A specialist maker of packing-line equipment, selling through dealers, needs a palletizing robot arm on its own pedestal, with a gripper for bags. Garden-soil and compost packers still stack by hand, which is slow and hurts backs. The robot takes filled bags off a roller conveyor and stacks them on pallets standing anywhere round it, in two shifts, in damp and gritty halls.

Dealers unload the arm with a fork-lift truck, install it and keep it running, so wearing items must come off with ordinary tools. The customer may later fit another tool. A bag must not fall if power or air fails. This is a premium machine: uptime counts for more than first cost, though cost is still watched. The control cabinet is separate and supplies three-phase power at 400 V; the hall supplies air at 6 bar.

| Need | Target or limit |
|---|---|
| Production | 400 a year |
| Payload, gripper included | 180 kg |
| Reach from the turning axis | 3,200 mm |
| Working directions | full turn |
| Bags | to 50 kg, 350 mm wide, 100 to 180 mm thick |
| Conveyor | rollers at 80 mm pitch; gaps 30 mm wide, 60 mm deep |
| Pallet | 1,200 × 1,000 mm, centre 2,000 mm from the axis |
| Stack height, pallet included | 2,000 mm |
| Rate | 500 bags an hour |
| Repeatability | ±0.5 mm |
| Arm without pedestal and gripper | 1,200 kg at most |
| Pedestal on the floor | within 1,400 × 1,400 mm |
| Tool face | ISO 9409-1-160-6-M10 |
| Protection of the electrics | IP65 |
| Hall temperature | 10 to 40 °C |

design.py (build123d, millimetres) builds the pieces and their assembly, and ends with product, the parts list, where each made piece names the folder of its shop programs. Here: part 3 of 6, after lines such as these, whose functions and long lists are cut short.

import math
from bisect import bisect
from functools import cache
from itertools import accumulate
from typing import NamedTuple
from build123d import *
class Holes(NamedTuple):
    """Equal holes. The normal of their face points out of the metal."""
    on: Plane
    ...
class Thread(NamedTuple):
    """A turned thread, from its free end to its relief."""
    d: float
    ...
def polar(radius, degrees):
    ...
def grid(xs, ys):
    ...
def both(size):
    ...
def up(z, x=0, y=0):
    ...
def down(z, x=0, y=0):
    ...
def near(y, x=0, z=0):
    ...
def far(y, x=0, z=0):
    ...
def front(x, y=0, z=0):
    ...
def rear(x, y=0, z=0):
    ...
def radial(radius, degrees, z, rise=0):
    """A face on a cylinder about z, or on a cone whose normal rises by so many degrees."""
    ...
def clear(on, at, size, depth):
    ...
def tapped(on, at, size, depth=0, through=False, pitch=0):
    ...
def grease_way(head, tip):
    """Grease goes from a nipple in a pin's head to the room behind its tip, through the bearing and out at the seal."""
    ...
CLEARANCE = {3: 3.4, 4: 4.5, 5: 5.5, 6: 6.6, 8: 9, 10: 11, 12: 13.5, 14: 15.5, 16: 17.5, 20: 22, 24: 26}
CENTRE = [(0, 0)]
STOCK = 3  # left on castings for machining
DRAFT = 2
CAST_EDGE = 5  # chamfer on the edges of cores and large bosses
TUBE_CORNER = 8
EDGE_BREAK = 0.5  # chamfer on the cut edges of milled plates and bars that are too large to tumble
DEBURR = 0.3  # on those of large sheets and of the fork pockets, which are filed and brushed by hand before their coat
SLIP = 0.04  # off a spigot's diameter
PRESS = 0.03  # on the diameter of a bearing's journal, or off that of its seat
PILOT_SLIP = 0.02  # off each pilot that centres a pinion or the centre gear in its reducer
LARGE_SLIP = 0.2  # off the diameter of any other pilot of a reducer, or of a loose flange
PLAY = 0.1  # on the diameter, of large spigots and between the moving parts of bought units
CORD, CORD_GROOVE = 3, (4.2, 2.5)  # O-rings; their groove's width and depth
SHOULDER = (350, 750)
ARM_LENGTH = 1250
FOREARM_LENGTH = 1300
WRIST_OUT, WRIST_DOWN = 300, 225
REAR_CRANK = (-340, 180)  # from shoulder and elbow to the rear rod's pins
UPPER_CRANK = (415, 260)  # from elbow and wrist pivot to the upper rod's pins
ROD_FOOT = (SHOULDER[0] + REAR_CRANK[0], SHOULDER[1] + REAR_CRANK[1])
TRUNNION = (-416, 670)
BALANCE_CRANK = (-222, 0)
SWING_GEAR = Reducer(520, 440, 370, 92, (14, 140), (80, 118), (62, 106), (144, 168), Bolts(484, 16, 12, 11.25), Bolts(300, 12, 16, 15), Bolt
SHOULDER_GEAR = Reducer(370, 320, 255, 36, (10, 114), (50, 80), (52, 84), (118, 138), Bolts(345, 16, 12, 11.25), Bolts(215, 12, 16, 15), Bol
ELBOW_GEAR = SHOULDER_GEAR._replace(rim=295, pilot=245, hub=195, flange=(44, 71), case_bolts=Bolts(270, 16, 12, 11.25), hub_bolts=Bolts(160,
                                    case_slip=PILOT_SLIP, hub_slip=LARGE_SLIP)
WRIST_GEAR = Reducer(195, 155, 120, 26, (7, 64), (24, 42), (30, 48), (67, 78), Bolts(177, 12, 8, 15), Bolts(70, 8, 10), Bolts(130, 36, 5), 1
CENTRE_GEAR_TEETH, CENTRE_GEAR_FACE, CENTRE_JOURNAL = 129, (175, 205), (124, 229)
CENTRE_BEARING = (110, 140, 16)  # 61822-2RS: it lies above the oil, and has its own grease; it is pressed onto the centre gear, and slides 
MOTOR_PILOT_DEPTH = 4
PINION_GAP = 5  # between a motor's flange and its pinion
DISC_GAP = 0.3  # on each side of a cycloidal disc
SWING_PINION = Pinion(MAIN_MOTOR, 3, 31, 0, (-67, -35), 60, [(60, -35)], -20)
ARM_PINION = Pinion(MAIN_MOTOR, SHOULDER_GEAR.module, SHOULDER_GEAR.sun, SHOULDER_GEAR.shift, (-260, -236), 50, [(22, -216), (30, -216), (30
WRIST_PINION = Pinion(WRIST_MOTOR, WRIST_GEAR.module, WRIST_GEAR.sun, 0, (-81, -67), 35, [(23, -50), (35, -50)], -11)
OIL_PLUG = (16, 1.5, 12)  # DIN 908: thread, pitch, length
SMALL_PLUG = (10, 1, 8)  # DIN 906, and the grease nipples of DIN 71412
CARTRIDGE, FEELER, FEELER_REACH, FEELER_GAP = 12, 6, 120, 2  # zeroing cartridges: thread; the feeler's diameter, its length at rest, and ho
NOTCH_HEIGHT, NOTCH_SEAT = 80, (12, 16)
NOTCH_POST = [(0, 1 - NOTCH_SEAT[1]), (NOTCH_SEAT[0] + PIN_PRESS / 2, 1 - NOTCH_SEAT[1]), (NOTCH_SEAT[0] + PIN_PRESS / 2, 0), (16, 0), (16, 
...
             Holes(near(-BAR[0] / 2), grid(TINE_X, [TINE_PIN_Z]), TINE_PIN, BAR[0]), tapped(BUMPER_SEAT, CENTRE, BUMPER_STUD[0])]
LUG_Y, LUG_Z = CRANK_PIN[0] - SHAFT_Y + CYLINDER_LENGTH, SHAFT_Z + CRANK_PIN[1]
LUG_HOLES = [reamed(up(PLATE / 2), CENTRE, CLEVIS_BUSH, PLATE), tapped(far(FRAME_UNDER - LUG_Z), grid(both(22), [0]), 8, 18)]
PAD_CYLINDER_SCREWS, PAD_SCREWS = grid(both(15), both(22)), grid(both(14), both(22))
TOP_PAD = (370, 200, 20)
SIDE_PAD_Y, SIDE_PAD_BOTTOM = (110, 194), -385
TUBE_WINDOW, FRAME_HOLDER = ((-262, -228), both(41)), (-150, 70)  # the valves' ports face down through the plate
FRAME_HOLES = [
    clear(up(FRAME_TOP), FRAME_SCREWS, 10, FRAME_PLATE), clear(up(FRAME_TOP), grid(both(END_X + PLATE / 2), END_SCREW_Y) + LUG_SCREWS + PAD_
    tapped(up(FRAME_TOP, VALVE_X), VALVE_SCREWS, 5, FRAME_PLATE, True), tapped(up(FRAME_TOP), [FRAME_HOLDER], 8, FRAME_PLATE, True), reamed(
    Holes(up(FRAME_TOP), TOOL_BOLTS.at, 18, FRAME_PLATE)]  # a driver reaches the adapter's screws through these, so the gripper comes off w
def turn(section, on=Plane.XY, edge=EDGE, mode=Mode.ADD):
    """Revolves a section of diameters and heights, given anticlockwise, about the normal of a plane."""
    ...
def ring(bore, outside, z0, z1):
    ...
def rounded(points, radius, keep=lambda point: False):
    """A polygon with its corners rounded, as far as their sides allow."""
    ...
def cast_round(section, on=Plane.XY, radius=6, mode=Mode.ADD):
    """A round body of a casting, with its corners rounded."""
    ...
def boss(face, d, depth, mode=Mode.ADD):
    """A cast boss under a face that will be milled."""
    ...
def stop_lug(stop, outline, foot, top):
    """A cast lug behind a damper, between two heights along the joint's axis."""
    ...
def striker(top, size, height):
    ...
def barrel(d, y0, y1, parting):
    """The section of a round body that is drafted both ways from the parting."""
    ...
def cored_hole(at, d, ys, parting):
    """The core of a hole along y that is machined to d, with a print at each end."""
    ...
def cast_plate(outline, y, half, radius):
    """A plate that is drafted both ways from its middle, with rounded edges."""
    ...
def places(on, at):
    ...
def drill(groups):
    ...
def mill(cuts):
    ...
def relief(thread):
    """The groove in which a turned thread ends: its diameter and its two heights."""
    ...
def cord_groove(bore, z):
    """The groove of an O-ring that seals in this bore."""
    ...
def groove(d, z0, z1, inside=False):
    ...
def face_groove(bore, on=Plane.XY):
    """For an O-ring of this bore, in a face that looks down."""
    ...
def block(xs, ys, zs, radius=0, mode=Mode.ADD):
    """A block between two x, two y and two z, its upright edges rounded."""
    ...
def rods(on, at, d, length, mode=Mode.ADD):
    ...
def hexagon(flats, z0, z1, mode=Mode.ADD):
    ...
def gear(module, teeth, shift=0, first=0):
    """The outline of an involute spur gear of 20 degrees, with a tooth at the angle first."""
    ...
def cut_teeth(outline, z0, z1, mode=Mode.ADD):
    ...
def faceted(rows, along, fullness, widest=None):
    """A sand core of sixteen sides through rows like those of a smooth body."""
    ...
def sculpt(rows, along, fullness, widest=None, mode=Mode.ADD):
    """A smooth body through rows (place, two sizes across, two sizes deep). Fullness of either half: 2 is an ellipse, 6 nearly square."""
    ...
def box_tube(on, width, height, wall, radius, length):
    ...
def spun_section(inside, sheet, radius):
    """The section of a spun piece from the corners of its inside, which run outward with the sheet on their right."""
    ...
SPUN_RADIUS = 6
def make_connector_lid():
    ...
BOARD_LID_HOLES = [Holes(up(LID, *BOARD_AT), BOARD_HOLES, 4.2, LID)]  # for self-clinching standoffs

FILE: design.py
def make_board_lid():
    with BuildPart() as part:
        add(make_connector_lid())
        drill(BOARD_LID_HOLES)
    return part.part


def make_resolver_board():
    with BuildPart() as part:
        with BuildSketch():
            Rectangle(*BOARD[:2])
            with Locations(*BOARD_HOLES):
                Circle(1.6, mode=Mode.SUBTRACT)
        extrude(amount=BOARD[2])
    return part.part


def make_cable_tube():
    with BuildPart() as part:
        turn(CABLE_TUBE)
    return part.part


def make_stop_finger():
    with BuildPart() as part:
        with BuildSketch() as outline:
            Circle(FINGER_RING / 2)
            Polygon((0, 0), *(polar(FINGER_REACH, angle) for angle in both(FINGER_HALF)), align=None)
            fillet(outline.vertices().group_by(Axis.X)[-2], 20)
            fillet(outline.vertices().group_by(Axis.X)[-1], 3)
            Circle((NECK_JOURNAL + FINGER_PLAY) / 2, mode=Mode.SUBTRACT)
        extrude(amount=FINGER_PLATE)
    return part.part


def make_stop_peg():
    with BuildPart() as part:
        turn(STOP_PEG)
    return part.part


@cache
def make_notch_post():
    with BuildPart() as part:
        turn(NOTCH_POST)
        drill(NOTCH_POST_HOLES)
    return part.part


# ---------------------------------------------------------------- column
def roof(y, z):
    """Slopes a top that passes through this place away from the parting, so that it draws."""
    ridge = z + abs(y) * math.tan(math.radians(ROOF_DRAFT))
    for side in both(1):
        split(bisect_by=up(ridge).rotated((side * ROOF_DRAFT, 0, 0)), keep=Keep.BOTTOM)


def pad(x, y, radius, z0, z1):
    """A raised face on the turntable that runs out to the parting."""
    with BuildPart() as part:
        with BuildSketch(up(z0)):
            side = math.copysign(1, y)
            dx, dy = polar(radius, 3)
            foot = dx + (abs(y) + dy) * math.tan(math.radians(3))
            with BuildLine():
                ThreePointArc((x + dx, y + side * dy), (x, y + side * radius), (x - dx, y + side * dy))
                Polyline((x - dx, y + side * dy), (x - foot, 0), (x + foot, 0), (x + dx, y + side * dy))
            make_face()
        extrude(amount=z1 - z0 + 10, dir=(0, 0, 1))
        roof(abs(y) + radius, z1)
    add(part.part)


def cradle_rib():
    with BuildPart() as part:
        with BuildSketch(near(-300)):
            SlotArc(Edge.make_line(*CRADLE_RIB), 28)
        extrude(amount=210, taper=1.5)
        extrude(up(COLUMN_RIM) * rounded(CRADLE_RIB_PLAN, 10), 120, dir=(0, 0, 1), mode=Mode.INTERSECT)
    return part.part


def shoulder_lugs():
    with BuildPart() as part:
        for stop in SHOULDER_STOPS:
            for top in (SHOULDER_LUG_TOP, STOP_Y - 18):
                stop_lug(stop, SHOULDER_LUG, STOP_Y, top)
        turn([(0, -2), (SHOULDER_GEAR.rim + 8, -2), (SHOULDER_GEAR.rim + 13, 70), (0, 70)], near(SHOULDER_BARREL[0][1], *SHOULDER), 0, Mode.SUBTRACT)
    return part.part


@cache
def column_outside():
    with BuildPart() as part:
        revolve(Plane.XZ * rounded([(d / 2, z) for d, z in TURNTABLE], 10, lambda p: p.X == 0 or p.Y <= COLUMN_RIM), Axis.Z)
        roof(0, TURNTABLE_RIDGE)
        sculpt(UPRIGHT, "x", (6, 6), 0)
        turn(SHOULDER_BARREL, far(0, *SHOULDER), CAST_EDGE)
        sculpt(CRADLE, "y", (3, 6))
        faceted(CRADLE_KEEL, "y", 6)
        add(cradle_rib())
        sculpt(BUTTRESS, "y", (4, 2.5))
        cast_round(CABLE_DOME, radius=60)
        pad(*SWING_MOTOR, 123, 375, SWING_MOTOR_Z + STOCK)
        for x, y in SWING_PLUGS:
            pad(x, y, 17, 432, SWING_PLUG_Z + STOCK)
        pad(SWING_GAUGE.origin.X, SWING_GAUGE.origin.Y, 17, 370, SWING_PLUG_Z + STOCK)
        boss(HAND_HOLE, HAND_COVER[0] + 4, 12)
        cast_round(barrel(36, SHOULDER_Y - 8, SHOULDER_GAUGE.origin.Y + STOCK, 0), SHOULDER_GAUGE.offset(-SHOULDER_GAUGE.origin.Y), 4)
        turn(barrel(184, TRUNNION_Y[1] - STOCK, GREASE_WAY.on.origin.Y, 0), far(0, *TRUNNION), CAST_EDGE)
        cast_round(barrel(100, ROD_FOOT_Y[0] - STOCK, ROD_FOOT_Y[1] + STOCK, 0), far(0, *ROD_FOOT))
        add(shoulder_lugs())
        for place in places(FAR_POCKET_FACES.on, FAR_POCKET_FACES.at):
            boss(Plane(place), 54, 76)
    return part.part


@cache
def column_inside():
    with BuildPart() as upright:
        faceted(UPRIGHT_ROOM, "x", 6, 0)
        for at, d in ((SHOULDER, 316), (ROD_FOOT, 76), ((LUG_POST_AT.X, LUG_POST_AT.Z), LUG_POST)):
            rods(far(-120, *at), CENTRE, d, 200, Mode.SUBTRACT)
        rods(SHOULDER_GAUGE, CENTRE, 30, -FEELER_REACH, Mode.SUBTRACT)
        boss(COLUMN_CLAMP, 82, 20, Mode.SUBTRACT)
        rods(up(CHAMBER_TOP), CENTRE, 150, DOME_FLOOR - CHAMBER_TOP, Mode.SUBTRACT)  # the boss of the tube seal
        turn(ring(304, 380, -62, -6), far(0, *SHOULDER), CAST_EDGE)  # the hub inside it feeds the motor's face as it freezes
        turn(ring(0, 150, -49, 27), far(0, *TRUNNION), CAST_EDGE)
        faceted(BUTTRESS_ROOM, "y", 3)
    with BuildPart() as underside:
        faceted(CRADLE_ROOM, "y", 3)
        rods(up(300), CENTRE, 580, 200, Mode.SUBTRACT)
        turn(RIM_POCKET, edge=CAST_EDGE)
        rods(up(COLUMN_RIM), [SWING_MOTOR], 160, 200, Mode.SUBTRACT)
        rods(up(COLUMN_RIM), [(STOP_RADIUS, 0)], PEG_BOSS, 200, Mode.SUBTRACT)
        turn(ring(0, PEG - 2 * STOCK, COLUMN_FACE, PEG_Z + PEG_SEAT - STOCK), up(0, STOP_RADIUS), STOCK)
    with BuildPart() as part:
        turn(GEAR_CHAMBER, edge=CAST_EDGE)
        turn(ring(0, 116, 380, SWING_MOTOR_Z - 9), up(0, *SWING_MOTOR), CAST_EDGE)
        add(upright.part)
        turn([(0, 30), (WINDOW + 2, 30), (WINDOW - 2, 140), (0, 140)], near(0, *HARNESS_WINDOW), CAST_EDGE)
        turn([(0, 10), (WINDOW - 8, 10), (WINDOW - 14, 150), (0, 150)], far(0, *MOTOR_WINDOW), CAST_EDGE)
        turn([(0, -32), (HAND_HOLE_BORE + 2, -32), (HAND_HOLE_BORE - 4, 50), (0, 50)], HAND_HOLE, CAST_EDGE)
        add(underside.part)
        turn([(0, SHOULDER_WEB + STOCK), (248, SHOULDER_WEB + STOCK), (250, SHOULDER_BACK + STOCK), (246, 70), (0, 70)], far(0, *SHOULDER), STOCK)
        cored_hole(ROD_FOOT, ROD_PIVOT.pin, ROD_FOOT_Y, 0)
    return part.part


def make_column():
    with BuildPart() as part:
        add(column_outside())
        add(column_inside(), mode=Mode.SUBTRACT)
        mill(COLUMN_CUTS)
        drill([COLUMN_FIXTURE, *COLUMN_HOLES])
    return part.part


def make_hand_hole_cover():
    with BuildPart() as part:
        rods(up(0), CENTRE, *HAND_COVER)
        rods(up(0), HAND_COVER_BOLTS.at, CLEARANCE[HAND_COVER_BOLTS.size], HAND_COVER[1], Mode.SUBTRACT)
    return part.part


def make_shoulder_motor_flange():
    with BuildPart() as part:
        turn(SHOULDER_FLANGE)
        groove(*cord_groove(FLANGE_PILOT, SHOULDER_RING_Z))
        drill(SHOULDER_FLANGE_HOLES)
    return part.part


BRACKET_PARTING = TRUNNION_Y[0] - 2 - BRACKET_PLATE / 2


@cache
def bracket_outside():
    with BuildPart() as part:
        cast_plate(rounded(BRACKET_OUTLINE, 45), BRACKET_PARTING, BRACKET_PLATE / 2, 6)
        foot = near(BRACKET_PARTING) * rounded([(BRACKET_FOOT_X[0], CRADLE_TOP - STOCK - 1), (BRACKET_FOOT_X[1], CRADLE_TOP - STOCK - 1), (BRACKET_FOOT_X[1], BRACKET_FOOT + STOCK + 1), (BRACKET_FOOT_X[0], BRACKET_FOOT + STOCK + 1)], 10)
        extrude(foot, BRACKET_PARTING - BRACKET_OUTSIDE + STOCK, dir=(0, -1, 0), taper=DRAFT)
        extrude(foot, TRUNNION_Y[0] + STOCK - BRACKET_PARTING, dir=(0, 1, 0), taper=DRAFT)
        boss(far(TRUNNION_Y[0], *TRUNNION), 80, 10)
        boss(near(TRUNNION_Y[0] - TRUNNION_SEAT + STOCK, *TRUNNION), 74, 12)
    return part.part


@cache
def bracket_inside():
    with BuildPart() as part:
        with BuildSketch(near(TRUNNION_Y[0])):
            with Locations(*BRACKET_POCKETS):
                RectangleRounded(82, 48, 14)
        extrude(amount=45, both=True, taper=DRAFT)
        fillet(part.edges().group_by(Axis.Y)[0], 6)
    return part.part


def make_trunnion_bracket():
    with BuildPart() as part:
        add(bracket_outside())
        add(bracket_inside(), mode=Mode.SUBTRACT)
        mill(BRACKET_CUTS)
        drill(BRACKET_HOLES)
    return part.part

def make_trunnion_pin():
    with BuildPart() as part:
        turn(TRUNNION_PIN)
        drill(TRUNNION_PIN_HOLES)
    return part.part


def near_pocket_blank():
    with BuildPart() as part:
        block(*NEAR_PLATE, (0, POCKET_PLATE), 12)
        rods(up(0), POCKET_BOLTS, CLEARANCE[20], POCKET_PLATE, Mode.SUBTRACT)
        rods(up(0), SPARE_HOLES, CLEARANCE[16], POCKET_PLATE, Mode.SUBTRACT)
    return part.part


def make_near_pocket_plate():
    with BuildPart() as part:
        add(near_pocket_blank())
        chamfer(part.edges().filter_by(Plane.XY), DEBURR)
    return part.part


def far_pocket_blank():
    with BuildPart() as part:
        block(*FAR_PLATE, (0, POCKET_PLATE), 12)
        rods(up(0, 0, FAR_POCKET_FACES.on.origin.Z), FAR_POCKET_FACES.at, CLEARANCE[20], POCKET_PLATE, Mode.SUBTRACT)
    return part.part


def make_far_pocket_plate():
    with BuildPart() as part:
        add(far_pocket_blank())
        chamfer(part.edges().filter_by(Plane.XY), DEBURR)
    return part.part


@cache
def make_fork_pocket():
    with BuildPart() as part:
        box_tube(front(-POCKET[0] / 2), *POCKET[1:], POCKET_WALL, TUBE_CORNER, POCKET[0])
        chamfer(part.edges().filter_by(Plane.YZ), DEBURR)
    return part.part


# ---------------------------------------------------------------- pinions
def pinion_section(p):
    tip, floor = p.module * (p.teeth + 2 + 2 * p.shift), -p.motor.shaft_length - 3
    outside = [(tip, p.face[0]), *([(tip, p.face[1])] if p.steps[0][0] != tip else []), *p.steps, (p.hub, -PINION_GAP), (p.motor.shaft, -PINION_GAP)]
    return [(p.motor.shaft, p.face[0]), *outside] if floor < p.face[1] else [(0, p.face[0]), *outside, (p.motor.shaft, floor), (0, floor)]


def pinion_neck(p):
    """Where the hob runs out."""
    return [(math.floor(p.module * (p.teeth - 2.5 + 2 * p.shift)), p.face[1], p.steps[0][1])] if p.steps[0][1] > p.face[1] else []


def pinion_keyway(p):
    return p.face[0] if not pinion_neck(p) else 6 - p.motor.shaft_length, -PINION_GAP


def pinion_relief(p):
    """Where the slotting tool runs out in a blind bore."""
    start = pinion_keyway(p)[0]
    return [(p.motor.shaft + 2 * p.motor.key[1] + 0.6, start - 6, start)] if pinion_neck(p) else []


def pinion_holes(p):
    return [tapped(rear(-p.hub / 2, 0, p.set_screw), CENTRE, 6, (p.hub - p.motor.shaft) / 2, True)]


def pinion(p):
    with BuildPart() as part:
        turn(pinion_section(p))
        for neck in pinion_neck(p):
            groove(*neck)
        for recess in pinion_relief(p):
            groove(*recess, inside=True)
        with BuildSketch() as gaps:
            Circle(p.module * (p.teeth / 2 + 2))
            add(gear(p.module, p.teeth, p.shift), mode=Mode.SUBTRACT)
        cut_teeth(gaps.sketch.face(), *p.face, Mode.SUBTRACT)
        block((0, p.motor.shaft / 2 + p.motor.key[1]), both(p.motor.key[0] / 2), pinion_keyway(p), mode=Mode.SUBTRACT)
        drill(pinion_holes(p))
    return part.part


def make_swing_pinion():
    return pinion(SWING_PINION)


def make_arm_pinion():
    return pinion(ARM_PINION)


def make_wrist_pinion():
    return pinion(WRIST_PINION)


# ---------------------------------------------------------------- counterbalance
def make_yoke():
    with BuildPart() as part:
        Box(YOKE[2], YOKE[1], YOKE[0])
        mill(YOKE_CUTS)
    return part.part


def make_barrel():
    with BuildPart() as part:
        turn(BARREL)
        groove(*cord_groove(NOSE, NOSE_RING_Z))
        for thread in BARREL_THREADS:
            groove(*relief(thread))
    return part.part


def make_manifold():
    with BuildPart() as part:
        turn(MANIFOLD)
        groove(*relief(MANIFOLD_THREAD), inside=True)
        groove(*GUIDE_CLIP_GROOVE, inside=True)
        drill(MANIFOLD_HOLES)
    return part.part


def make_piston():
    with BuildPart() as part:
        turn(PISTON)
        for sizes in PISTON_GROOVES:
            groove(*sizes)
        drill(PISTON_HOLES)
    return part.part


def make_piston_rod():
    with BuildPart() as part:
        turn(ROD)
        for thread in ROD_THREADS:
            groove(*relief(thread))
    return part.part


def eye_outline(length, width):
    with BuildSketch() as outline:
        Circle(ROD_PIVOT.boss / 2)
        Rectangle(length, width, align=(Align.MIN, Align.CENTER))
        fillet([v for v in outline.vertices() if 0 < v.X < length], 16)
    return outline.sketch.face()


def make_balance_eye():
    with BuildPart() as part:
        extrude(eye_outline(BALANCE_EYE_LENGTH, BALANCE_EYE_SHANK), EYE_HALF, both=True)
        mill(BALANCE_EYE_CUTS)
        drill(BALANCE_EYE_HOLES)
    return part.part


def make_drum():
    with BuildPart() as part:
        turn(ring(DRUM - 2 * DRUM_SHEET, DRUM, *DRUM_Z), edge=DEBURR)
        rods(far(-DRUM), CENTRE, DRUM_HOLE, 2 * DRUM, Mode.SUBTRACT)
        drill([clear(radial(DRUM / 2, 45 + 90 * k, DRUM_SCREW_Z), CENTRE, 6, DRUM_SHEET) for k in range(4)])
    return part.part


def make_drum_end():
    with BuildPart() as part:
        revolve(spun_section(DRUM_END, DRUM_SHEET, SPUN_RADIUS).faces(), Axis.Z)
        Hole(DRUM_VENT / 2)  # vents the back of the piston
    return part.part


# ---------------------------------------------------------------- link arm
@cache
def link_arm_outside():
    with BuildPart() as part:
        sculpt(ARM_BODY, "z", (3, 5), ARM_PARTING)
        rods(near(-100), [ARCH], 2 * ARCH_RADIUS, 300, Mode.SUBTRACT)
        extrude(near(EAR_Y + 5) * rounded(EAR_ROOM, 20), 200, dir=(0, 1, 0), mode=Mode.SUBTRACT)
        cast_round(ring(0, 132, EAR_Y - HOST - STOCK, EAR_Y + 4), far(0, *BALANCE_CRANK), 10)
        cast_round(ARM_DISH, far(0), 8)
        with BuildSketch(near(-190)):
            SlotArc(Edge.make_line(*DISH_RIB), 30)
        extrude(amount=50, taper=8)
        cast_round(ARM_HEAD, far(0, 0, ARM_LENGTH), 14)
        ray = near(0).location * Rot(0, 0, STRIKER_ANGLE)
        striker(Plane(ray * down(-STRIKER_Y, STOP_CIRCLE).location), STRIKER, 100)
        extrude(Plane(ray).offset(4 - ARM_FACE) * rounded(STRIKER_ROOT, 14), 50, dir=(0, -1, 0))
        stop_lug(ELBOW_STOP, ELBOW_RIB, *(y - STOP_Y for y in ELBOW_RIB_Y))
        stop_lug(ELBOW_STOP, ELBOW_LUG, ELBOW_RIB_Y[1] - STOP_Y - 2, STRIKER_OVER)
        for at in JUNCTION_PLATE_SCREWS + ARM_SPARE_PADS + ARM_HOLDERS:
            boss(near(ARM_PAD_Y, *at), 32, 40)
        boss(DISH_CLAMP, *DISH_BOSS)
        boss(near(DISH_Y, *DISH_DRAIN), 34, 14)
        x, z = GAUGE_EAR
        cast_plate(rounded([(120, z - 60), (x + 24, z - 22), (x + 24, z + 22), (120, z + 34)], 18), ARM_PARTING, ARM_PARTING - GAUGE_EAR_Y + 2, 4)
    return part.part


@cache
def link_arm_inside():
    with BuildPart() as post:
        with BuildSketch(Plane((0, CUP_FLOOR, ARM_LENGTH), CUP_CLAMP.x_dir, (0, -1, 0))):
            RectangleRounded(CONDUIT_CLAMP[0] + 6, CONDUIT_CLAMP[1], 14)
        extrude(amount=110, taper=DRAFT)
        split(bisect_by=CUP_CLAMP, keep=Keep.BOTTOM)
    with BuildPart() as part:
        sculpt(ARM_ROOM, "z", (3, 5), ARM_PARTING)
        boss(DISH_CLAMP, *DISH_BOSS, Mode.SUBTRACT)
        cast_round(ARM_CUP, far(0, 0, ARM_LENGTH), 8)
        add(post.part, mode=Mode.SUBTRACT)
        cast_round(ARM_GEAR_ROOM, far(0), 3)
    return part.part


def make_link_arm():
    with BuildPart() as part:
        add(link_arm_outside())
        add(link_arm_inside(), mode=Mode.SUBTRACT)
        mill(ARM_CUTS)
        drill(ARM_FIXTURE + ARM_HOLES)
    return part.part


def make_junction_plate():
    with BuildPart() as part:
        with BuildSketch():
            with Locations(JUNCTION_AT):
                RectangleRounded(JUNCTION[0] - 6, JUNCTION[1], 6)
            for z in sorted({z for _, z in JUNCTION_PLATE_SCREWS}):
                SlotArc(Edge.make_line((JUNCTION_PLATE_SCREWS[0][0], z), (JUNCTION_PLATE_SCREWS[-1][0], z)), 24)
            with Locations(*JUNCTION_PLATE_SCREWS):
                Circle(CLEARANCE[8] / 2, mode=Mode.SUBTRACT)
        extrude(amount=JUNCTION_PLATE)
        drill(JUNCTION_PLATE_HOLES)
    return part.part


# ---------------------------------------------------------------- forearm and elbow
@cache
def forearm_outside():
    with BuildPart() as part:
        sculpt(FOREARM_BODY, "x", (5, 5), 0)
        cast_round(barrel(FOREARM_HUB, *both(FOREARM_HALF + STOCK), 0), far(0))
        cast_round(barrel(WRIST_PIVOT.boss + 6, *both(WRIST_PIVOT.eye / 2 + STOCK), 0), far(0, FOREARM_LENGTH), 4)
        for at in FOREARM_HOLDERS:
            boss(near(FOREARM_PAD_Y, *at), 38, 24)
        striker(near(STOP_Y - STRIKER_OVER, ELBOW_STOP.radius), ELBOW_STRIKER, 54)
        boss(RISE_SWITCH, 36, 20)
        boss(FOREARM_CLEAT, 38, 16)
        boss(HARNESS_IN.offset(-STOCK), 58, 16)
        boss(ELBOW_NOTCH, 30, 14)
        for face in FOREARM_WINDOWS:
            boss(face, 68, 8)
    return part.part


@cache
def forearm_inside():
    wall = FOREARM_WALL
    sides = [FOREARM_SIDES if x >= FOREARM_NECK else (wall, wall) for x, *_ in FOREARM_BODY]
    with BuildPart() as part:
        sculpt([(x, z0 + wall, z1 - wall, y0 + side[0], y1 - side[1]) for (x, z0, z1, y0, y1), side in zip(FOREARM_BODY, sides)], "x", (5, 5), 0)
        rods(far(-100), CENTRE, FOREARM_HUB - 4, 200, Mode.SUBTRACT)
        rods(far(-100, FOREARM_LENGTH), CENTRE, WRIST_PIVOT.boss + 2, 200, Mode.SUBTRACT)
        with BuildSketch(far(FOREARM_PAD_Y, ELBOW_STOP.radius - 30)):
            SlotOverall(*STRIKER_RIB[:2])
        extrude(amount=STRIKER_RIB[2], mode=Mode.SUBTRACT)
        rods(ELBOW_NOTCH, CENTRE, 28, -NOTCH_SEAT[1], Mode.SUBTRACT)
        for face in FOREARM_WINDOWS:
            turn([(0, -30), (FOREARM_WINDOW - 4, -30), (FOREARM_WINDOW - 9, 45), (0, 45)], face, 0)
        turn(barrel(ELBOW_GEAR.pilot - 4, -120, 120, 0), far(0), 0)
        turn(barrel(WRIST_SEAT - 4, -100, 100, 0), far(0, FOREARM_LENGTH), 0)
    return part.part


def make_forearm():
    with BuildPart() as part:
        add(forearm_outside())
        add(forearm_inside(), mode=Mode.SUBTRACT)
        mill(FOREARM_CUTS)
        drill(FOREARM_HOLES)
    return part.part


BOLT_SLEEVE = ring(*SLEEVE, *both(FOREARM_HALF))
WRIST_SEAT_END = EYE_GAP + WRIST_PIVOT.eye
WRIST_BEARING_SEAT = [(WRIST_PIVOT.seal[1], EYE_GAP), (WRIST_SEAT - 2 * BOND_LINE, EYE_GAP), (WRIST_SEAT - 2 * BOND_LINE, WRIST_SEAT_END - WRIST_SEAT_COLLAR[1]), (WRIST_SEAT_COLLAR[0], WRIST_SEAT_END - WRIST_SEAT_COLLAR[1]),
                      (WRIST_SEAT_COLLAR[0], WRIST_SEAT_END), (WRIST_PIVOT.race, WRIST_SEAT_END), (WRIST_PIVOT.race, BEARING_START), (WRIST_PIVOT.seal[1], BEARING_START)]  # the cap clamps its collar through the bearings


def make_bolt_sleeve():
    with BuildPart() as part:
        turn(BOLT_SLEEVE)
    return part.part


def make_wrist_bearing_seat():
    with BuildPart() as part:
        turn(WRIST_BEARING_SEAT)
    return part.part


def make_elbow_hub():
    with BuildPart() as part:
        turn(ELBOW_HUB)
        groove(*cord_groove(ELBOW_GEAR.pilot, HUB_RING_Y))
        drill(ELBOW_HUB_HOLES)
    return part.part


def make_elbow_motor_flange():
    with BuildPart() as part:
        turn(ELBOW_FLANGE)
        groove(*cord_groove(HUB_BORE, ELBOW_RING_Z))
        mill(ELBOW_FLANGE_CUTS)
        drill(ELBOW_FLANGE_HOLES)
    return part.part


# ---------------------------------------------------------------- lever, rods and pivots
LEVER_PARTING = sum(LEVER_Y) / 2


@cache
def lever_outside():
    with BuildPart() as part:
        cast_plate(rounded(LEVER_OUTLINE, 200), LEVER_PARTING, HOST / 2 - 3, 6)
        for at, d in zip(((0, 0), REAR_CRANK, UPPER_CRANK), (LEVER_HUB, *LEVER_BOSSES)):
            cast_round(barrel(d, LEVER_Y[0] - STOCK, LEVER_Y[1] + STOCK, LEVER_PARTING), far(0, *at))
        for pocket in LEVER_POCKETS:  # on the far side
            extrude(near(LEVER_Y[1] - 2) * rounded(pocket, 14), HOST / 2 - 4, dir=(0, -1, 0), taper=8, mode=Mode.SUBTRACT)
    return part.part


@cache
def lever_inside():
    with BuildPart() as part:
        for at, d in (((0, 0), LEVER_RING[0]), (REAR_CRANK, ROD_PIVOT.pin), (UPPER_CRANK, ROD_PIVOT.pin)):
            cored_hole(at, d, LEVER_Y, LEVER_PARTING)
    return part.part


def make_lever():
    with BuildPart() as part:
        add(lever_outside())
        add(lever_inside(), mode=Mode.SUBTRACT)
        mill(LEVER_CUTS)
        drill(LEVER_HOLES)
    return part.part


def make_lever_ring():
    with BuildPart() as part:
        with BuildSketch():
            Circle(LEVER_RING[1] / 2)
            Circle(LEVER_RING[0] / 2, mode=Mode.SUBTRACT)
            with Locations(*RING_BOLTS.at):
                Circle(CLEARANCE[RING_BOLTS.size] / 2, mode=Mode.SUBTRACT)
        extrude(amount=LEVER_RING[2])
    return part.part


@cache
def rear_rod_outside():
    with BuildPart() as part:
        sculpt([(*row, *both(REAR_ROD_HALF)) for row in REAR_ROD_BODY], "z", (5, 5), 0)
        flutes = REAR_ROD_BODY[1:-1]
        for side in both(1):  # a flute in each side leaves a web between two flanges
            floors = [REAR_ROD_HALF + 2 if row in (flutes[0], flutes[-1]) else REAR_ROD_WEB / 2 for row in flutes]
            sculpt([(z, x0 + REAR_ROD_FLANGE, x1 - REAR_ROD_FLANGE + 4, *sorted((side * floor, side * (floor + 44)))) for (z, x0, x1), floor in zip(flutes, floors)], "z", (2.5, 2.5), mode=Mode.SUBTRACT)
        for z in (0, ARM_LENGTH):
            cast_round(barrel(ROD_PIVOT.boss + 6, *both(EYE_HALF + STOCK), 0), far(0, 0, z), 4)
    return part.part


@cache
def rear_rod_inside():
    with BuildPart() as part:
        for z in (0, ARM_LENGTH):
            cored_hole((0, z), ROD_PIVOT.race - 10, both(EYE_HALF), 0)
    return part.part


def make_rear_rod():
    with BuildPart() as part:
        add(rear_rod_outside())
        add(rear_rod_inside(), mode=Mode.SUBTRACT)
        mill(REAR_ROD_CUTS)
        drill(REAR_ROD_HOLES)
    return part.part


def make_upper_rod():
    with BuildPart() as part:
        box_tube(front(EYE_SHOULDER), *UPPER_TUBE, UPPER_TUBE[2], FOREARM_LENGTH - 2 * EYE_SHOULDER)
        drill(UPPER_ROD_HOLES)
    return part.part


def make_rod_eye():
    with BuildPart() as part:
        extrude(eye_outline(EYE_SHOULDER + TANG_LENGTH, TANG[0]), EYE_HALF, both=True)
        mill(ROD_EYE_CUTS)
        drill(ROD_EYE_HOLES + TANG_HOLES)
    return part.part


def bearing_end(pivot):
    return EYE_GAP + pivot.eye - CAP_SPIGOT


def pin_thread(pivot):
    return Thread(pivot.thread, NUT_PITCH, bearing_end(pivot) + 11, bearing_end(pivot) - 1)


def pin_section(pivot, host):
    head, step, tip = pivot.pin + 28, relief(pin_thread(pivot))[1], pin_thread(pivot).start
    top = -host - PIN_HEAD
    recess = [(NIPPLE_RECESS, top + pivot.nipple_sink), (NIPPLE_RECESS, top)] if pivot.nipple_sink else []
    return [(0, top + pivot.nipple_sink), *recess, (head, top), (head, -host), (pivot.pin, -host), (pivot.pin, step), (pivot.thread, step), (pivot.thread, tip), (0, tip)]


def pin_holes(pivot, host):
    """Two screws keep it from turning."""
    head = down(-host - PIN_HEAD)
    return [clear(head, pivot.head_bolts.at, pivot.head_bolts.size, PIN_HEAD), *grease_way(head.offset(-pivot.nipple_sink), up(pin_thread(pivot).start))]


def spacer_section(pivot):
    return ring(pivot.pin + PLAY, pivot.seal[0], 0, BEARING_START)


def cap_section(pivot):
    """The eye's face is at z = 0."""
    return [(0, 3), (pivot.race - 8, 3), (pivot.race - 8, -CAP_SPIGOT), (pivot.race - PLAY, -CAP_SPIGOT), (pivot.race - PLAY, pivot.cap_gap), (pivot.boss, pivot.cap_gap), (pivot.boss, CAP_THICKNESS), (0, CAP_THICKNESS)]


def cap_holes(pivot):
    return [clear(up(CAP_THICKNESS), pivot.cap_bolts.at, pivot.cap_bolts.size, CAP_THICKNESS)]


PIVOT_PIN, COLUMN_PIN, WRIST_SHAFT = (ROD_PIVOT, HOST), (ROD_PIVOT, ROD_FOOT_Y[1] - ROD_FOOT_Y[0]), (WRIST_PIVOT, LEVER_Y[1] - WRIST_HOST_Y)


def make_pivot_pin(sizes=PIVOT_PIN):
    with BuildPart() as part:
        turn(pin_section(*sizes))
        groove(*relief(pin_thread(sizes[0])))
        drill(pin_holes(*sizes))
    return part.part


def make_column_pin():
    return make_pivot_pin(COLUMN_PIN)


def make_wrist_shaft():
    return make_pivot_pin(WRIST_SHAFT)


def make_pivot_spacer(pivot=ROD_PIVOT):
    with BuildPart() as part:
        turn(spacer_section(pivot))
    return part.part


def make_wrist_spacer():
    return make_pivot_spacer(WRIST_PIVOT)


def make_pivot_cap(pivot=ROD_PIVOT):
    with BuildPart() as part:
        turn(cap_section(pivot))
        drill(cap_holes(pivot))
    return part.part


def make_wrist_cap():
    return make_pivot_cap(WRIST_PIVOT)

# ---------------------------------------------------------------- wrist
@cache
def wrist_outside():
    with BuildPart() as part:
        cast_plate(rounded(HORN_OUTLINE, 40), LEVER_PARTING, HOST / 2 - 4, 6)
        extrude(near(LEVER_Y[1] - 14) * rounded(HORN_POCKET, 12), HOST, dir=(0, -1, 0), mode=Mode.SUBTRACT)
        sculpt(WRIST_BODY, "z", (2.3, 3), 0)
        cast_round(WRIST_SKIRT, up(0, WRIST_OUT), 4)
        cast_round(barrel(134, WRIST_HOST_Y - STOCK, LEVER_Y[1] + STOCK, LEVER_PARTING), far(0))
        cast_round(barrel(100, LEVER_Y[0] - STOCK, LEVER_Y[1] + STOCK, LEVER_PARTING), far(0, *UPPER_CRANK))
        boss(WRIST_HOLDER, 38, 24)
        boss(WRIST_FAR_HOLDER, 36, 10)
        boss(WRIST_CLEAT, 38, 46)
        cast_plate(rounded(WRIST_NOSE, 8), 0, 24, 5)
    return part.part


@cache
def wrist_inside():
    x, z, length, height = WRIST_WINDOW
    with BuildPart() as part:
        sculpt(WRIST_ROOM, "z", (2.3, 3), 0)
        boss(WRIST_GAUGE.offset(-STOCK), 34, 40, Mode.SUBTRACT)
        cast_round([(0, -230), (WRIST_GEAR.rim - 3, -230), (WRIST_GEAR.rim - 3, WRIST_SHOULDER - STOCK), (WRIST_GEAR.pilot - 6, WRIST_SHOULDER - STOCK), (WRIST_GEAR.pilot - 6, -70), (0, -70)], up(0, WRIST_OUT), 3)
        with BuildSketch(near(-30, x, z)):
            SlotOverall(length + 4, height + 4)
        extrude(amount=120, taper=DRAFT)
        cored_hole((0, 0), WRIST_PIVOT.pin, (WRIST_HOST_Y, LEVER_Y[1]), WRIST_HOST_Y)
        cored_hole(UPPER_CRANK, ROD_PIVOT.pin, LEVER_Y, LEVER_PARTING)
    return part.part


def make_wrist_housing():
    with BuildPart() as part:
        add(wrist_outside())
        add(wrist_inside(), mode=Mode.SUBTRACT)
        mill(WRIST_CUTS)
        drill(WRIST_HOLES)
    return part.part


def make_wrist_motor_flange():
    with BuildPart() as part:
        turn(WRIST_FLANGE)
        drill(WRIST_FLANGE_HOLES)
    return part.part


def make_tool_flange():
    with BuildPart() as part:
        turn(TOOL_FLANGE)
        mill(TOOL_FLANGE_CUTS)
        drill([TOOL_FLANGE_WEEPS, *TOOL_FLANGE_HOLES])
    return part.part


# ---------------------------------------------------------------- gripper
def make_adapter():
    with BuildPart() as part:
        turn(ADAPTER)
        drill(ADAPTER_HOLES)
    return part.part


def frame_blank():
    with BuildPart() as part:
        block(FRAME_X, both(FRAME_HALF), (FRAME_UNDER, FRAME_TOP), 8)
        block(*TUBE_WINDOW, (FRAME_UNDER, FRAME_TOP), 8, Mode.SUBTRACT)
    return part.part


def make_frame_plate():
    with BuildPart() as part:
        add(frame_blank())
        chamfer(part.edges().filter_by(Plane.XY), EDGE_BREAK)
        drill(FRAME_HOLES)
    return part.part


def end_plate_outline():
    with BuildSketch() as outline:
        add(rounded(END_HALF[::-1] + [(-y, z) for y, z in END_HALF], 8, lambda p: p.Y == FRAME_UNDER or p.Y <= SHAFT_Z and abs(p.X) > 150))
        with Locations(*grid(both(SHAFT_Y), [SHAFT_Z])):
            Circle(SHAFT_Z - END_BOTTOM)
            Circle(17, mode=Mode.SUBTRACT)
    return outline.sketch.face()


def make_end_plate():
    with BuildPart() as part:
        extrude(end_plate_outline(), PLATE, dir=(0, 0, 1))
        chamfer(part.edges().filter_by(Plane.XY), EDGE_BREAK)
        mill(END_PLATE_CUTS)
        drill(END_PLATE_HOLES)
    return part.part


# The inner faces of the bent sheets, across their bends
HOOD = [(HOOD_Y, HOOD_BOTTOM), (HOOD_Y, HOOD_KNEE), (HOOD_Y - polar(HOOD_ROOF, HOOD_SLOPE)[0], HOOD_KNEE + polar(HOOD_ROOF, HOOD_SLOPE)[1])]
SIDE_PAD = [(SIDE_PAD_Y[1], SIDE_PAD_BOTTOM), (SIDE_PAD_Y[1], END_BOTTOM - SHEET), (SIDE_PAD_Y[0], END_BOTTOM - SHEET)]
TOP_PAD_FOLD = [(-TOP_PAD[1] / 2, TOP_PAD[2]), (-TOP_PAD[1] / 2, 0), (TOP_PAD[1] / 2, 0), (TOP_PAD[1] / 2, TOP_PAD[2])]
HOOD_LENGTH = 2 * (END_X + PLATE + 2)
HOOD_HOLES = clear(front(HOOD_Y + SHEET), grid(both(END_X + PLATE / 2), HOOD_SCREW_Z), 5, SHEET)
SIDE_PAD_HOLES = clear(down(END_BOTTOM - SHEET), grid(SIDE_PAD_SCREW_Y, both(END_X + PLATE / 2)), 5, SHEET)
TOP_PAD_HOLES = clear(down(-SHEET), [at[::-1] for at in PAD_SCREWS], 6, SHEET)


def bent_sheet(fold, length, holes):
    with BuildPart() as part:
        extrude(spun_section(fold, SHEET, BEND), length / 2, both=True)
        cut = part.faces().filter_by(lambda face: face.area < SHEET * face.outer_wire().length)
        chamfer([edge for face in cut for edge in face.edges() if edge.length > 1.1 * SHEET], DEBURR)
        drill([holes])
    return part.part


def make_hood():
    return bent_sheet(HOOD, HOOD_LENGTH, HOOD_HOLES)


def make_side_pad():
    return bent_sheet(SIDE_PAD, HOOD_LENGTH, SIDE_PAD_HOLES)


def make_top_pad():
    return bent_sheet(TOP_PAD_FOLD, TOP_PAD[0], TOP_PAD_HOLES)


def make_fork_shaft():
    with BuildPart() as part:
        turn(FORK_SHAFT)
        drill(FORK_SHAFT_HOLES)
    return part.part


def fork_block_outline(crank=False):
    with BuildSketch() as outline:
        Circle(25)
        Rectangle(BAR_GAP, 50, align=(Align.MAX, Align.CENTER))
        if crank:
            SlotArc(Edge.make_line((0, 0), CRANK_PIN), 26)
            Polygon((0, 0), CRANK_PIN, (-BAR_GAP, CRANK_PIN[1]), (-BAR_GAP, 0), align=None)
            fillet([v for v in outline.vertices() if 15 < v.Y < 70], 12)
    return outline.sketch.face()


def make_fork_block():
    with BuildPart() as part:
        extrude(fork_block_outline(), PLATE / 2, both=True)
        drill(BLOCK_HOLES)
    return part.part


def make_fork_crank():
    with BuildPart() as part:
        extrude(fork_block_outline(crank=True), PLATE / 2, both=True)
        drill(CRANK_HOLES)
    return part.part


def make_fork_bar():
    with BuildPart() as part:
        block(BAR_X, both(BAR[0] / 2), both(BAR[1] / 2))
        chamfer(part.edges().filter_by(Plane.XY), EDGE_BREAK)
        mill(BAR_CUTS)
        drill(BAR_HOLES)
    return part.part


TINE_HOLES = [tapped(up(TINE_TOP), CENTRE, 8, 13), Holes(near(-TINE / 2, 0, TINE_PIN_Z), CENTRE, TINE_PIN, TINE)]


def make_tine():
    with BuildPart() as part:
        with BuildLine():
            FilletPolyline((0, 0, TINE_TOP), (0, 0, -TINE_DROP), (0, TINE_REACH, -TINE_DROP), radius=TINE_BEND)
        with BuildSketch(up(TINE_TOP)):
            Circle(TINE / 2)
        sweep()
        chamfer(part.faces().filter_by(GeomType.PLANE).edges(), 1)
        drill(TINE_HOLES)
    return part.part


def cylinder_lug_outline():
    top = FRAME_UNDER - LUG_Z
    return rounded([(-12, -13), (12, -13), (34, top - 26), (34, top), (-34, top), (-34, top - 26)], 12, lambda p: p.Y == top)


def make_cylinder_lug():
    with BuildPart() as part:
        extrude(cylinder_lug_outline(), PLATE / 2, both=True)
        drill(LUG_HOLES)
    return part.part


# ---------------------------------------------------------------- bought reducers
def race_width(r):
    return (r.race - r.hub) / 2


def ring_groove_z(r):
    return r.flange[1] + 10


def make_reducer_case(r):
    """The ring of pins, with the flange."""
    with BuildPart() as part:
        turn([(r.race, r.case[0]), (r.pilot - r.case_slip, r.case[0]), (r.pilot - r.case_slip, r.flange[0]), (r.rim, r.flange[0]), (r.rim, r.flange[1]), (r.pilot - r.case_slip, r.flange[1]), (r.pilot - r.case_slip, r.case[1]),
              (r.race, r.case[1]), (r.race, r.discs[1]), (r.pins.circle, r.discs[1]), (r.pins.circle, r.discs[0]), (r.race, r.discs[0])])
        groove(*cord_groove(r.pilot, ring_groove_z(r)))
        rods(up(r.discs[0] + 1), r.pins.at, r.pins.size, r.discs[1] - r.discs[0] - 2)
        drill([clear(down(r.flange[0]), r.case_bolts.at, r.case_bolts.size, r.flange[1] - r.flange[0])])
    return part.part


def make_reducer_carrier(r):
    """Two plates with the inner raceways of the main bearings, tied by three posts that pass through the discs."""
    low, high = r.discs
    width = race_width(r)
    with BuildPart() as part:
        turn([(r.bore, 0), (r.hub - r.hub_slip, 0), (r.hub - r.hub_slip, low - width - LARGE_SLIP), (r.hub - width, low), (r.bore, low)])
        rods(up(low), r.cranks._replace(first=60).at, r.cam - 2 * r.eccentricity - 1, high - low)
        turn([(r.bore, high), (r.hub - width, high), (r.hub - LARGE_SLIP, high + width), (r.hub - LARGE_SLIP, r.case[1]), (r.bore, r.case[1])])
        rods(up(crank_foot(r) - PLAY), r.cranks.at, r.journal + PLAY, r.case[1], Mode.SUBTRACT)
        face_groove(r.face_ring)
        if r is SWING_GEAR:
            groove(CENTRE_BEARING[0] + PLAY, CENTRE_JOURNAL[0] - PLAY, r.case[1], inside=True)
            rods(up(0), [(0, SWING_DRAIN)], DRAIN_BORE, low, Mode.SUBTRACT)  # its drain, with a branch from just above the output seal
            rods(far(SWING_DRAIN, 0, r.case[0] + 15), CENTRE, 8, r.hub / 2, Mode.SUBTRACT)
            face_groove(DRAIN_RING, up(0, 0, SWING_DRAIN))
        rods(up(0), r.hub_bolts.at, r.hub_bolts.size, carrier_threads(r).depth, Mode.SUBTRACT)
    return part.part


def carrier_threads(r):
    return tapped(down(0), r.hub_bolts.at, r.hub_bolts.size, round(1.7 * r.hub_bolts.size))


def crank_foot(r):
    return r.discs[0] - round(0.7 * r.journal)


@cache
def make_reducer_crank(r):
    """A spur gear on a shaft with two eccentrics; their needle bearings are drawn as part of it"""
    low, high = r.discs
    with BuildPart() as part:
        turn(ring(0, r.journal, crank_foot(r), r.gears[0] + 1))
        for on, side in ((up(low + PLAY), 1), (down(high - PLAY), -1)):
            rods(on, [(side * r.eccentricity, 0)], r.cam, (high - low) / 2 - 1)
        cut_teeth(gear(r.module, r.planet, -r.shift, 180 + 180 / r.planet), *r.gears)
    return part.part


@cache
def make_reducer_disc(r):
    """It has one lobe fewer than the ring has pins."""
    pins, points = r.pins.count, []
    for k in range(8 * (pins - 1)):
        angle = 45 * k / (pins - 1)
        rim, throw = Vector(polar(r.pins.circle / 2, angle)), Vector(polar(r.eccentricity, pins * angle))
        points.append(rim - throw - (rim - throw * pins).normalized() * (r.pins.size / 2 + PLAY))
    lobes = Wire([Edge.make_three_point_arc(points[k - 2], points[k - 1], points[k]) for k in range(0, len(points), 2)])
    with BuildPart() as part:
        with BuildSketch(up(DISC_GAP)):
            add(Face(lobes))
            Circle(r.bore / 2 + r.eccentricity + 1, mode=Mode.SUBTRACT)
            with Locations(*r.cranks._replace(count=6).at):
                Circle((r.cam + PLAY) / 2, mode=Mode.SUBTRACT)
        extrude(amount=(r.discs[1] - r.discs[0]) / 2 - 2 * DISC_GAP)
    return part.part


@cache
def make_main_bearing(r):
    """The outer ring of an angular-contact bearing, with its balls drawn as part of it"""
    width = race_width(r)
    with BuildPart() as part:
        turn([(r.hub - width + 2 * PLAY, 0), (r.race, 0), (r.race, width), (r.hub, width)], edge=0)
    return part.part


@cache
def make_lip_seal(shaft, outside, width):
    """Its lip is drawn free, smaller than the shaft."""
    wall = (outside - shaft) / 4
    with BuildPart() as part:
        turn([(shaft, 0), (outside, 0), (outside, width), (outside - wall, width), (outside - wall, wall / 2), (shaft + wall, wall / 2), (shaft + wall, width), (shaft, width),
              (shaft - wall / 4, 0.85 * width), (shaft - wall / 4, 0.3 * width)], edge=0.3)
    return part.part


def make_output_seal(r):
    return make_lip_seal(r.hub, r.race, 10)


def make_centre_gear():
    r, collar, journal = SWING_GEAR, CENTRE_BEARING[0] + 8, CENTRE_BEARING[0] + PRESS
    root, shoulder, end = CENTRE_GEAR_FACE[1] - 2, CENTRE_JOURNAL[1] - CENTRE_BEARING[2], CENTRE_JOURNAL[1]
    with BuildPart() as part:
        turn(ring(r.bore + 2, CENTRE_BEARING[0], CENTRE_JOURNAL[0], root))
        cut_teeth(gear(r.module, r.sun), r.gears[0] - 1, r.gears[1] + 1)
        cut_teeth(gear(SWING_PINION.module, CENTRE_GEAR_TEETH), *CENTRE_GEAR_FACE)
        turn([(0, root), (collar, root), (collar, shoulder), (journal, shoulder), (journal, end), (0, end)])
        turn(ring(150, 350, CENTRE_GEAR_FACE[0] + 12, CENTRE_GEAR_FACE[1]), edge=0, mode=Mode.SUBTRACT)
        groove(r.bore + 2, *CENTRE_JOURNAL, inside=True)
    return part.part


# ---------------------------------------------------------------- bought motors
def motor_inside(m):
    """Diameters of the stator, rotor and bearings; heights of the windings, rear bearing, brake and resolver."""
    stator = m.body - 20
    return (stator, round(0.6 * stator), 2 * m.shaft + 8), [round(share * m.length) for share in (0.16, 0.56, 0.64, 0.70, 0.84, 0.94)]


def motor_plugs(m):
    """Where the power and the resolver cable leave their plugs."""
    return [far(m.body / 2 + 30, x, m.plugs) for x in both(m.body / 7)]


@cache
def make_motor_housing(m):
    (stator, _, race), (_, _, wall_from, wall_to, brake_end, resolver_end) = motor_inside(m)
    with BuildPart() as part:
        with BuildSketch():
            Rectangle(m.square, m.square)
            Circle(m.corner / 2, mode=Mode.INTERSECT)
        extrude(amount=m.flange)
        with BuildSketch():
            Rectangle(m.body, m.body)
            Rectangle(m.bolts.circle - 2 * m.bolts.size, m.bolts.circle - 2 * m.bolts.size, rotation=45, mode=Mode.INTERSECT)
        extrude(amount=brake_end + 6)
        turn([(0, -MOTOR_PILOT_DEPTH + 0.5), (m.pilot - PILOT_SLIP, -MOTOR_PILOT_DEPTH + 0.5), (m.pilot - PILOT_SLIP, 4), (stator - 20, 4), (stator - 20, m.length), (0, m.length)])
        for plug in motor_plugs(m):
            turn([(0, -32), (20, -32), (20, -22), (26, -22), (26, -6), (20, 0), (0, 0)], plug)
        turn([(0, -5), (m.shaft + 1, -5), (m.shaft + 1, 3), (race, 3), (race, 3 + wall_to - wall_from), (stator, 3 + wall_to - wall_from), (stator, wall_from), (race, wall_from), (race, wall_to),
              (stator, wall_to), (stator, brake_end), (race, brake_end), (race, resolver_end + 2), (0, resolver_end + 2)], edge=0, mode=Mode.SUBTRACT)
        drill([clear(up(m.flange), m.bolts.at, m.bolts.size, m.flange)])
    return part.part


@cache
def make_motor_stator(m):
    (stator, rotor, _), (low, high, *_) = motor_inside(m)
    with BuildPart() as part:
        turn(ring(rotor + 2, stator, low, high))
        cast_round(ring(rotor + 6, stator - 8, low - 12, high + 12), radius=5)
    return part.part


@cache
def make_motor_rotor(m):
    (_, rotor, _), (low, high, wall_from, wall_to, _, resolver_end) = motor_inside(m)
    with BuildPart() as part:
        turn(ring(0, m.shaft - SLIP / 2, -m.shaft_length, resolver_end))
        turn(ring(0, m.shaft + 8, 3 + wall_to - wall_from + PLAY, wall_from - PLAY))
        turn(ring(0, rotor, low, high))
        block((0, m.shaft / 2 + m.key[1] - 0.3), both((m.key[0] - SLIP) / 2), (8 - m.shaft_length, -6))
    return part.part


@cache
def make_motor_ring(m, which):
    """The motor's bearing, brake or resolver."""
    (stator, _, race), (_, _, wall_from, wall_to, brake_end, resolver_end) = motor_inside(m)
    sizes = {"bearing": (race, 0, wall_to - wall_from), "brake": (stator - 10, wall_to, brake_end - 2), "resolver": (race, brake_end + 2, resolver_end)}
    with BuildPart() as part:
        turn(ring(m.shaft + SLIP, *sizes[which]))
    return part.part


def motor_bearing_places(m):
    return [Pos(0, 0, 3), Pos(0, 0, motor_inside(m)[1][2])]


# ---------------------------------------------------------------- other bought parts
SOCKET_HEAD = {3: (5.5, 2.5), 4: (7, 3), 5: (8.5, 4), 6: (10, 5), 8: (13, 6), 10: (16, 8), 12: (18, 10), 14: (21, 12), 16: (24, 14)}  # ISO 4762: head, key
HEXAGON_HEAD = {20: (30, 12.5), 24: (36, 15)}  # ISO 4017: flats, height
BUTTON_HEAD = {5: (9.5, 2.75, 3), 6: (10.5, 3.3, 4), 8: (14, 4.4, 5)}  # ISO 7380: head, height, key
LOCKNUT = {35: (52, 9), 45: (65, 11), 75: (98, 13)}  # KMK 7, KMK 9 and KM 15: outside, width
CLIP = (9, 18.5, 1.1)  # DIN 6799: groove, outside, thickness
AIR_PORT = (9.7, 0.907, 6)  # G 1/8: thread, pitch, length


@cache
def make_screw(name):
    standard, size = SCREWS[name].split(" M")
    d, length = map(int, size.split("x"))
    with BuildPart() as part:
        turn([(0, -length), (d - 1.2, -length), (d, 0.6 - length), (d, 0), (0, 0)], edge=0)
        if standard == "ISO4762":
            turn([(0, 0), (SOCKET_HEAD[d][0], 0), (SOCKET_HEAD[d][0], 0.9 * d), (SOCKET_HEAD[d][0] - 0.2 * d, d), (0, d)], edge=0)
            hexagon(SOCKET_HEAD[d][1], 0.45 * d, d, Mode.SUBTRACT)
        elif standard == "ISO4017":
            hexagon(HEXAGON_HEAD[d][0], 0, HEXAGON_HEAD[d][1])
        elif standard == "ISO7380":
            head, height, key = BUTTON_HEAD[d]
            turn([(0, 0), (head, 0), (head, 0.2 * height), (0.8 * head, 0.7 * height), (0.5 * head, height), (0, height)], edge=0)
            hexagon(key, 0.4 * height, height, Mode.SUBTRACT)
        else:
            hexagon(d / 2, -d / 2, 0, Mode.SUBTRACT)
    return part.part


@cache
def make_ring(bore, outside, width):
    """A washer, bush, standoff or, without a bore, a dowel pin."""
    with BuildPart() as part:
        turn(ring(bore, outside, 0, width), edge=0 if bore else outside / 10)
    return part.part


def raceway(bore, outside, width):
    """The line between a bearing's rings; the rollers or balls are drawn as part of the inner one"""
    lip, crown = bore + 0.4 * (outside - bore), bore + 0.7 * (outside - bore)
    return [(lip, 0), (lip, 0.15 * width), (crown, 0.2 * width), (crown, 0.8 * width), (lip, 0.85 * width), (lip, width)]


@cache
def make_inner_ring(bore, outside, width):
    with BuildPart() as part:
        turn([(bore, 0), *raceway(bore, outside, width), (bore, width)])
    return part.part


@cache
def make_outer_ring(bore, outside, width):
    with BuildPart() as part:
        turn([(outside, 0), (outside, width), *((d + PLAY, z) for d, z in raceway(bore, outside, width)[::-1])])
    return part.part


def pivot_bearing(pivot):
    return pivot.pin, pivot.race, bearing_end(pivot) - BEARING_START


@cache
def make_locknut(thread):
    outside, width = LOCKNUT[thread]
    with BuildPart() as part:
        turn([(thread, 0), (0.86 * outside, 0), (outside, 0.25 * width), (outside, width), (thread, width)])
        with PolarLocations(outside / 2, 4):
            Box(4, 6, 2 * width + 2, mode=Mode.SUBTRACT)
    return part.part


@cache
def make_o_ring(bore):
    with BuildPart() as part:
        Torus((bore + CORD) / 2, CORD / 2)
    return part.part


@cache
def make_oil_plug():
    d, _, length = OIL_PLUG
    with BuildPart() as part:
        turn([(0, -length), (d, -length), (d, 0), (21, 0), (21, 3), (0, 3)])
        hexagon(8, -4, 3, Mode.SUBTRACT)
    return part.part


@cache
def make_gauge_cartridge():
    """A spring holds the feeler back until the zeroing probe is screwed on in place of the cap; feeler and spring are drawn as part of it"""
    with BuildPart() as part:
        turn([(0, -FEELER_REACH), (2, -FEELER_REACH), (FEELER, 2 - FEELER_REACH), (FEELER, -12), (CARTRIDGE, -12), (CARTRIDGE, 0), (16, 0), (16, 6), (20, 6), (20, 20), (0, 20)])
        hexagon(19, 0, 5)
    return part.part


@cache
def make_bumper():
    (d, height), (stud, stud_length) = BUMPER, BUMPER_STUD
    with BuildPart() as part:
        turn([(0, -stud_length), (stud, -stud_length), (stud, 0), (d, 0), (d, height), (0, height)], edge=0)
        fillet(part.edges().sort_by(Axis.Z)[-1], d / 3)
    return part.part


@cache
def make_damper(damper):
    with BuildPart() as part:
        with BuildSketch(Plane.XZ):
            with Locations((0, damper.length - DAMPER_DOME)):
                Circle(DAMPER_DOME)
            Rectangle(damper.d, 1.6 * damper.length)
            Rectangle(damper.d / 2, 2 * damper.length, align=Align.MIN, mode=Mode.INTERSECT)
        revolve(axis=Axis.Z)
        turn(ring(0, DAMPER_STUD[0], -DAMPER_STUD[1], 2))
    return part.part


def make_guide_circlip():
    outside, _, thickness = GUIDE_CLIP
    eyes = [polar(22.5, angle) for angle in both(28)]
    with BuildPart() as part:
        turn(ring(45, outside, 0, thickness), edge=0)
        block((0, outside), both(9), (0, thickness), mode=Mode.SUBTRACT)
        rods(up(0), eyes, 6.5, thickness)
        rods(up(0), eyes, 2.5, thickness, Mode.SUBTRACT)
    return part.part


def make_rise_switch():
    """With its locknut."""
    d, _, length = RISE_SWITCH_SIZE
    with BuildPart() as part:
        turn(ring(0, d, RISE_SWITCH_OUT - length, RISE_SWITCH_OUT))
        hexagon(24, 0, 4)
    return part.part


def make_piston_seal():
    """A U-cup, open toward the oil. Its lips are drawn free."""
    inside, outside, height = PISTON_SEAL
    with BuildPart() as part:
        turn([(inside, 0), (outside - 0.4, 0), (outside - 0.4, height / 2), (outside + 0.8, height), (outside - 3, height), (outside - 4.5, height / 2), (inside + 4.5, height / 2), (inside + 3, height),
              (inside - 0.8, height), (inside, height / 2)], edge=0)
    return part.part


@cache
def make_accumulator():
    with BuildPart() as part:
        cast_round([(0, 10), (88, 10), (88, 268), (0, 268)], radius=40)
        hexagon(32, 0, 14)
        turn(ring(0, 18, -16, 2))
        cast_round([(0, 18), (74, 18), (74, 260), (0, 260)], radius=34, mode=Mode.SUBTRACT)
        groove(10, -16, 20, inside=True)
    return part.part


@cache
def make_gallery_plug():
    with BuildPart() as part:
        turn(ring(0, SMALL_PLUG[0], -SMALL_PLUG[2], 0))
        hexagon(5, -4, 0, Mode.SUBTRACT)
    return part.part


@cache
def make_grease_nipple():
    with BuildPart() as part:
        turn([(0, -SMALL_PLUG[2]), (SMALL_PLUG[0], -SMALL_PLUG[2]), (SMALL_PLUG[0], 3), (4.5, 6), (6.5, 8), (4, 10.5), (0, 10.5)])
        hexagon(11, 0, 3)
    return part.part


SWITCH_LENGTH = 46


def make_pressure_switch():
    with BuildPart() as part:
        turn([(0, -OIL_PLUG[2]), (OIL_PLUG[0], -OIL_PLUG[2]), (OIL_PLUG[0], 4), (23, 4), (23, SWITCH_LENGTH), (0, SWITCH_LENGTH)])
        hexagon(24, 0, 12)
    return part.part


def make_bursting_disc():
    with BuildPart() as part:
        turn([(0, -OIL_PLUG[2]), (OIL_PLUG[0], -OIL_PLUG[2]), (OIL_PLUG[0], 4), (20, 4), (20, 24), (0, 24)])
        hexagon(22, 0, 10)
        rods(front(0, 0, 17), CENTRE, 6, 10, Mode.SUBTRACT)
    return part.part


def make_filling_valve():
    with BuildPart() as part:
        turn([(0, -OIL_PLUG[2]), (OIL_PLUG[0], -OIL_PLUG[2]), (OIL_PLUG[0], 14), (20, 14), (20, 34), (0, 34)])
        hexagon(22, 0, 8)
    return part.part
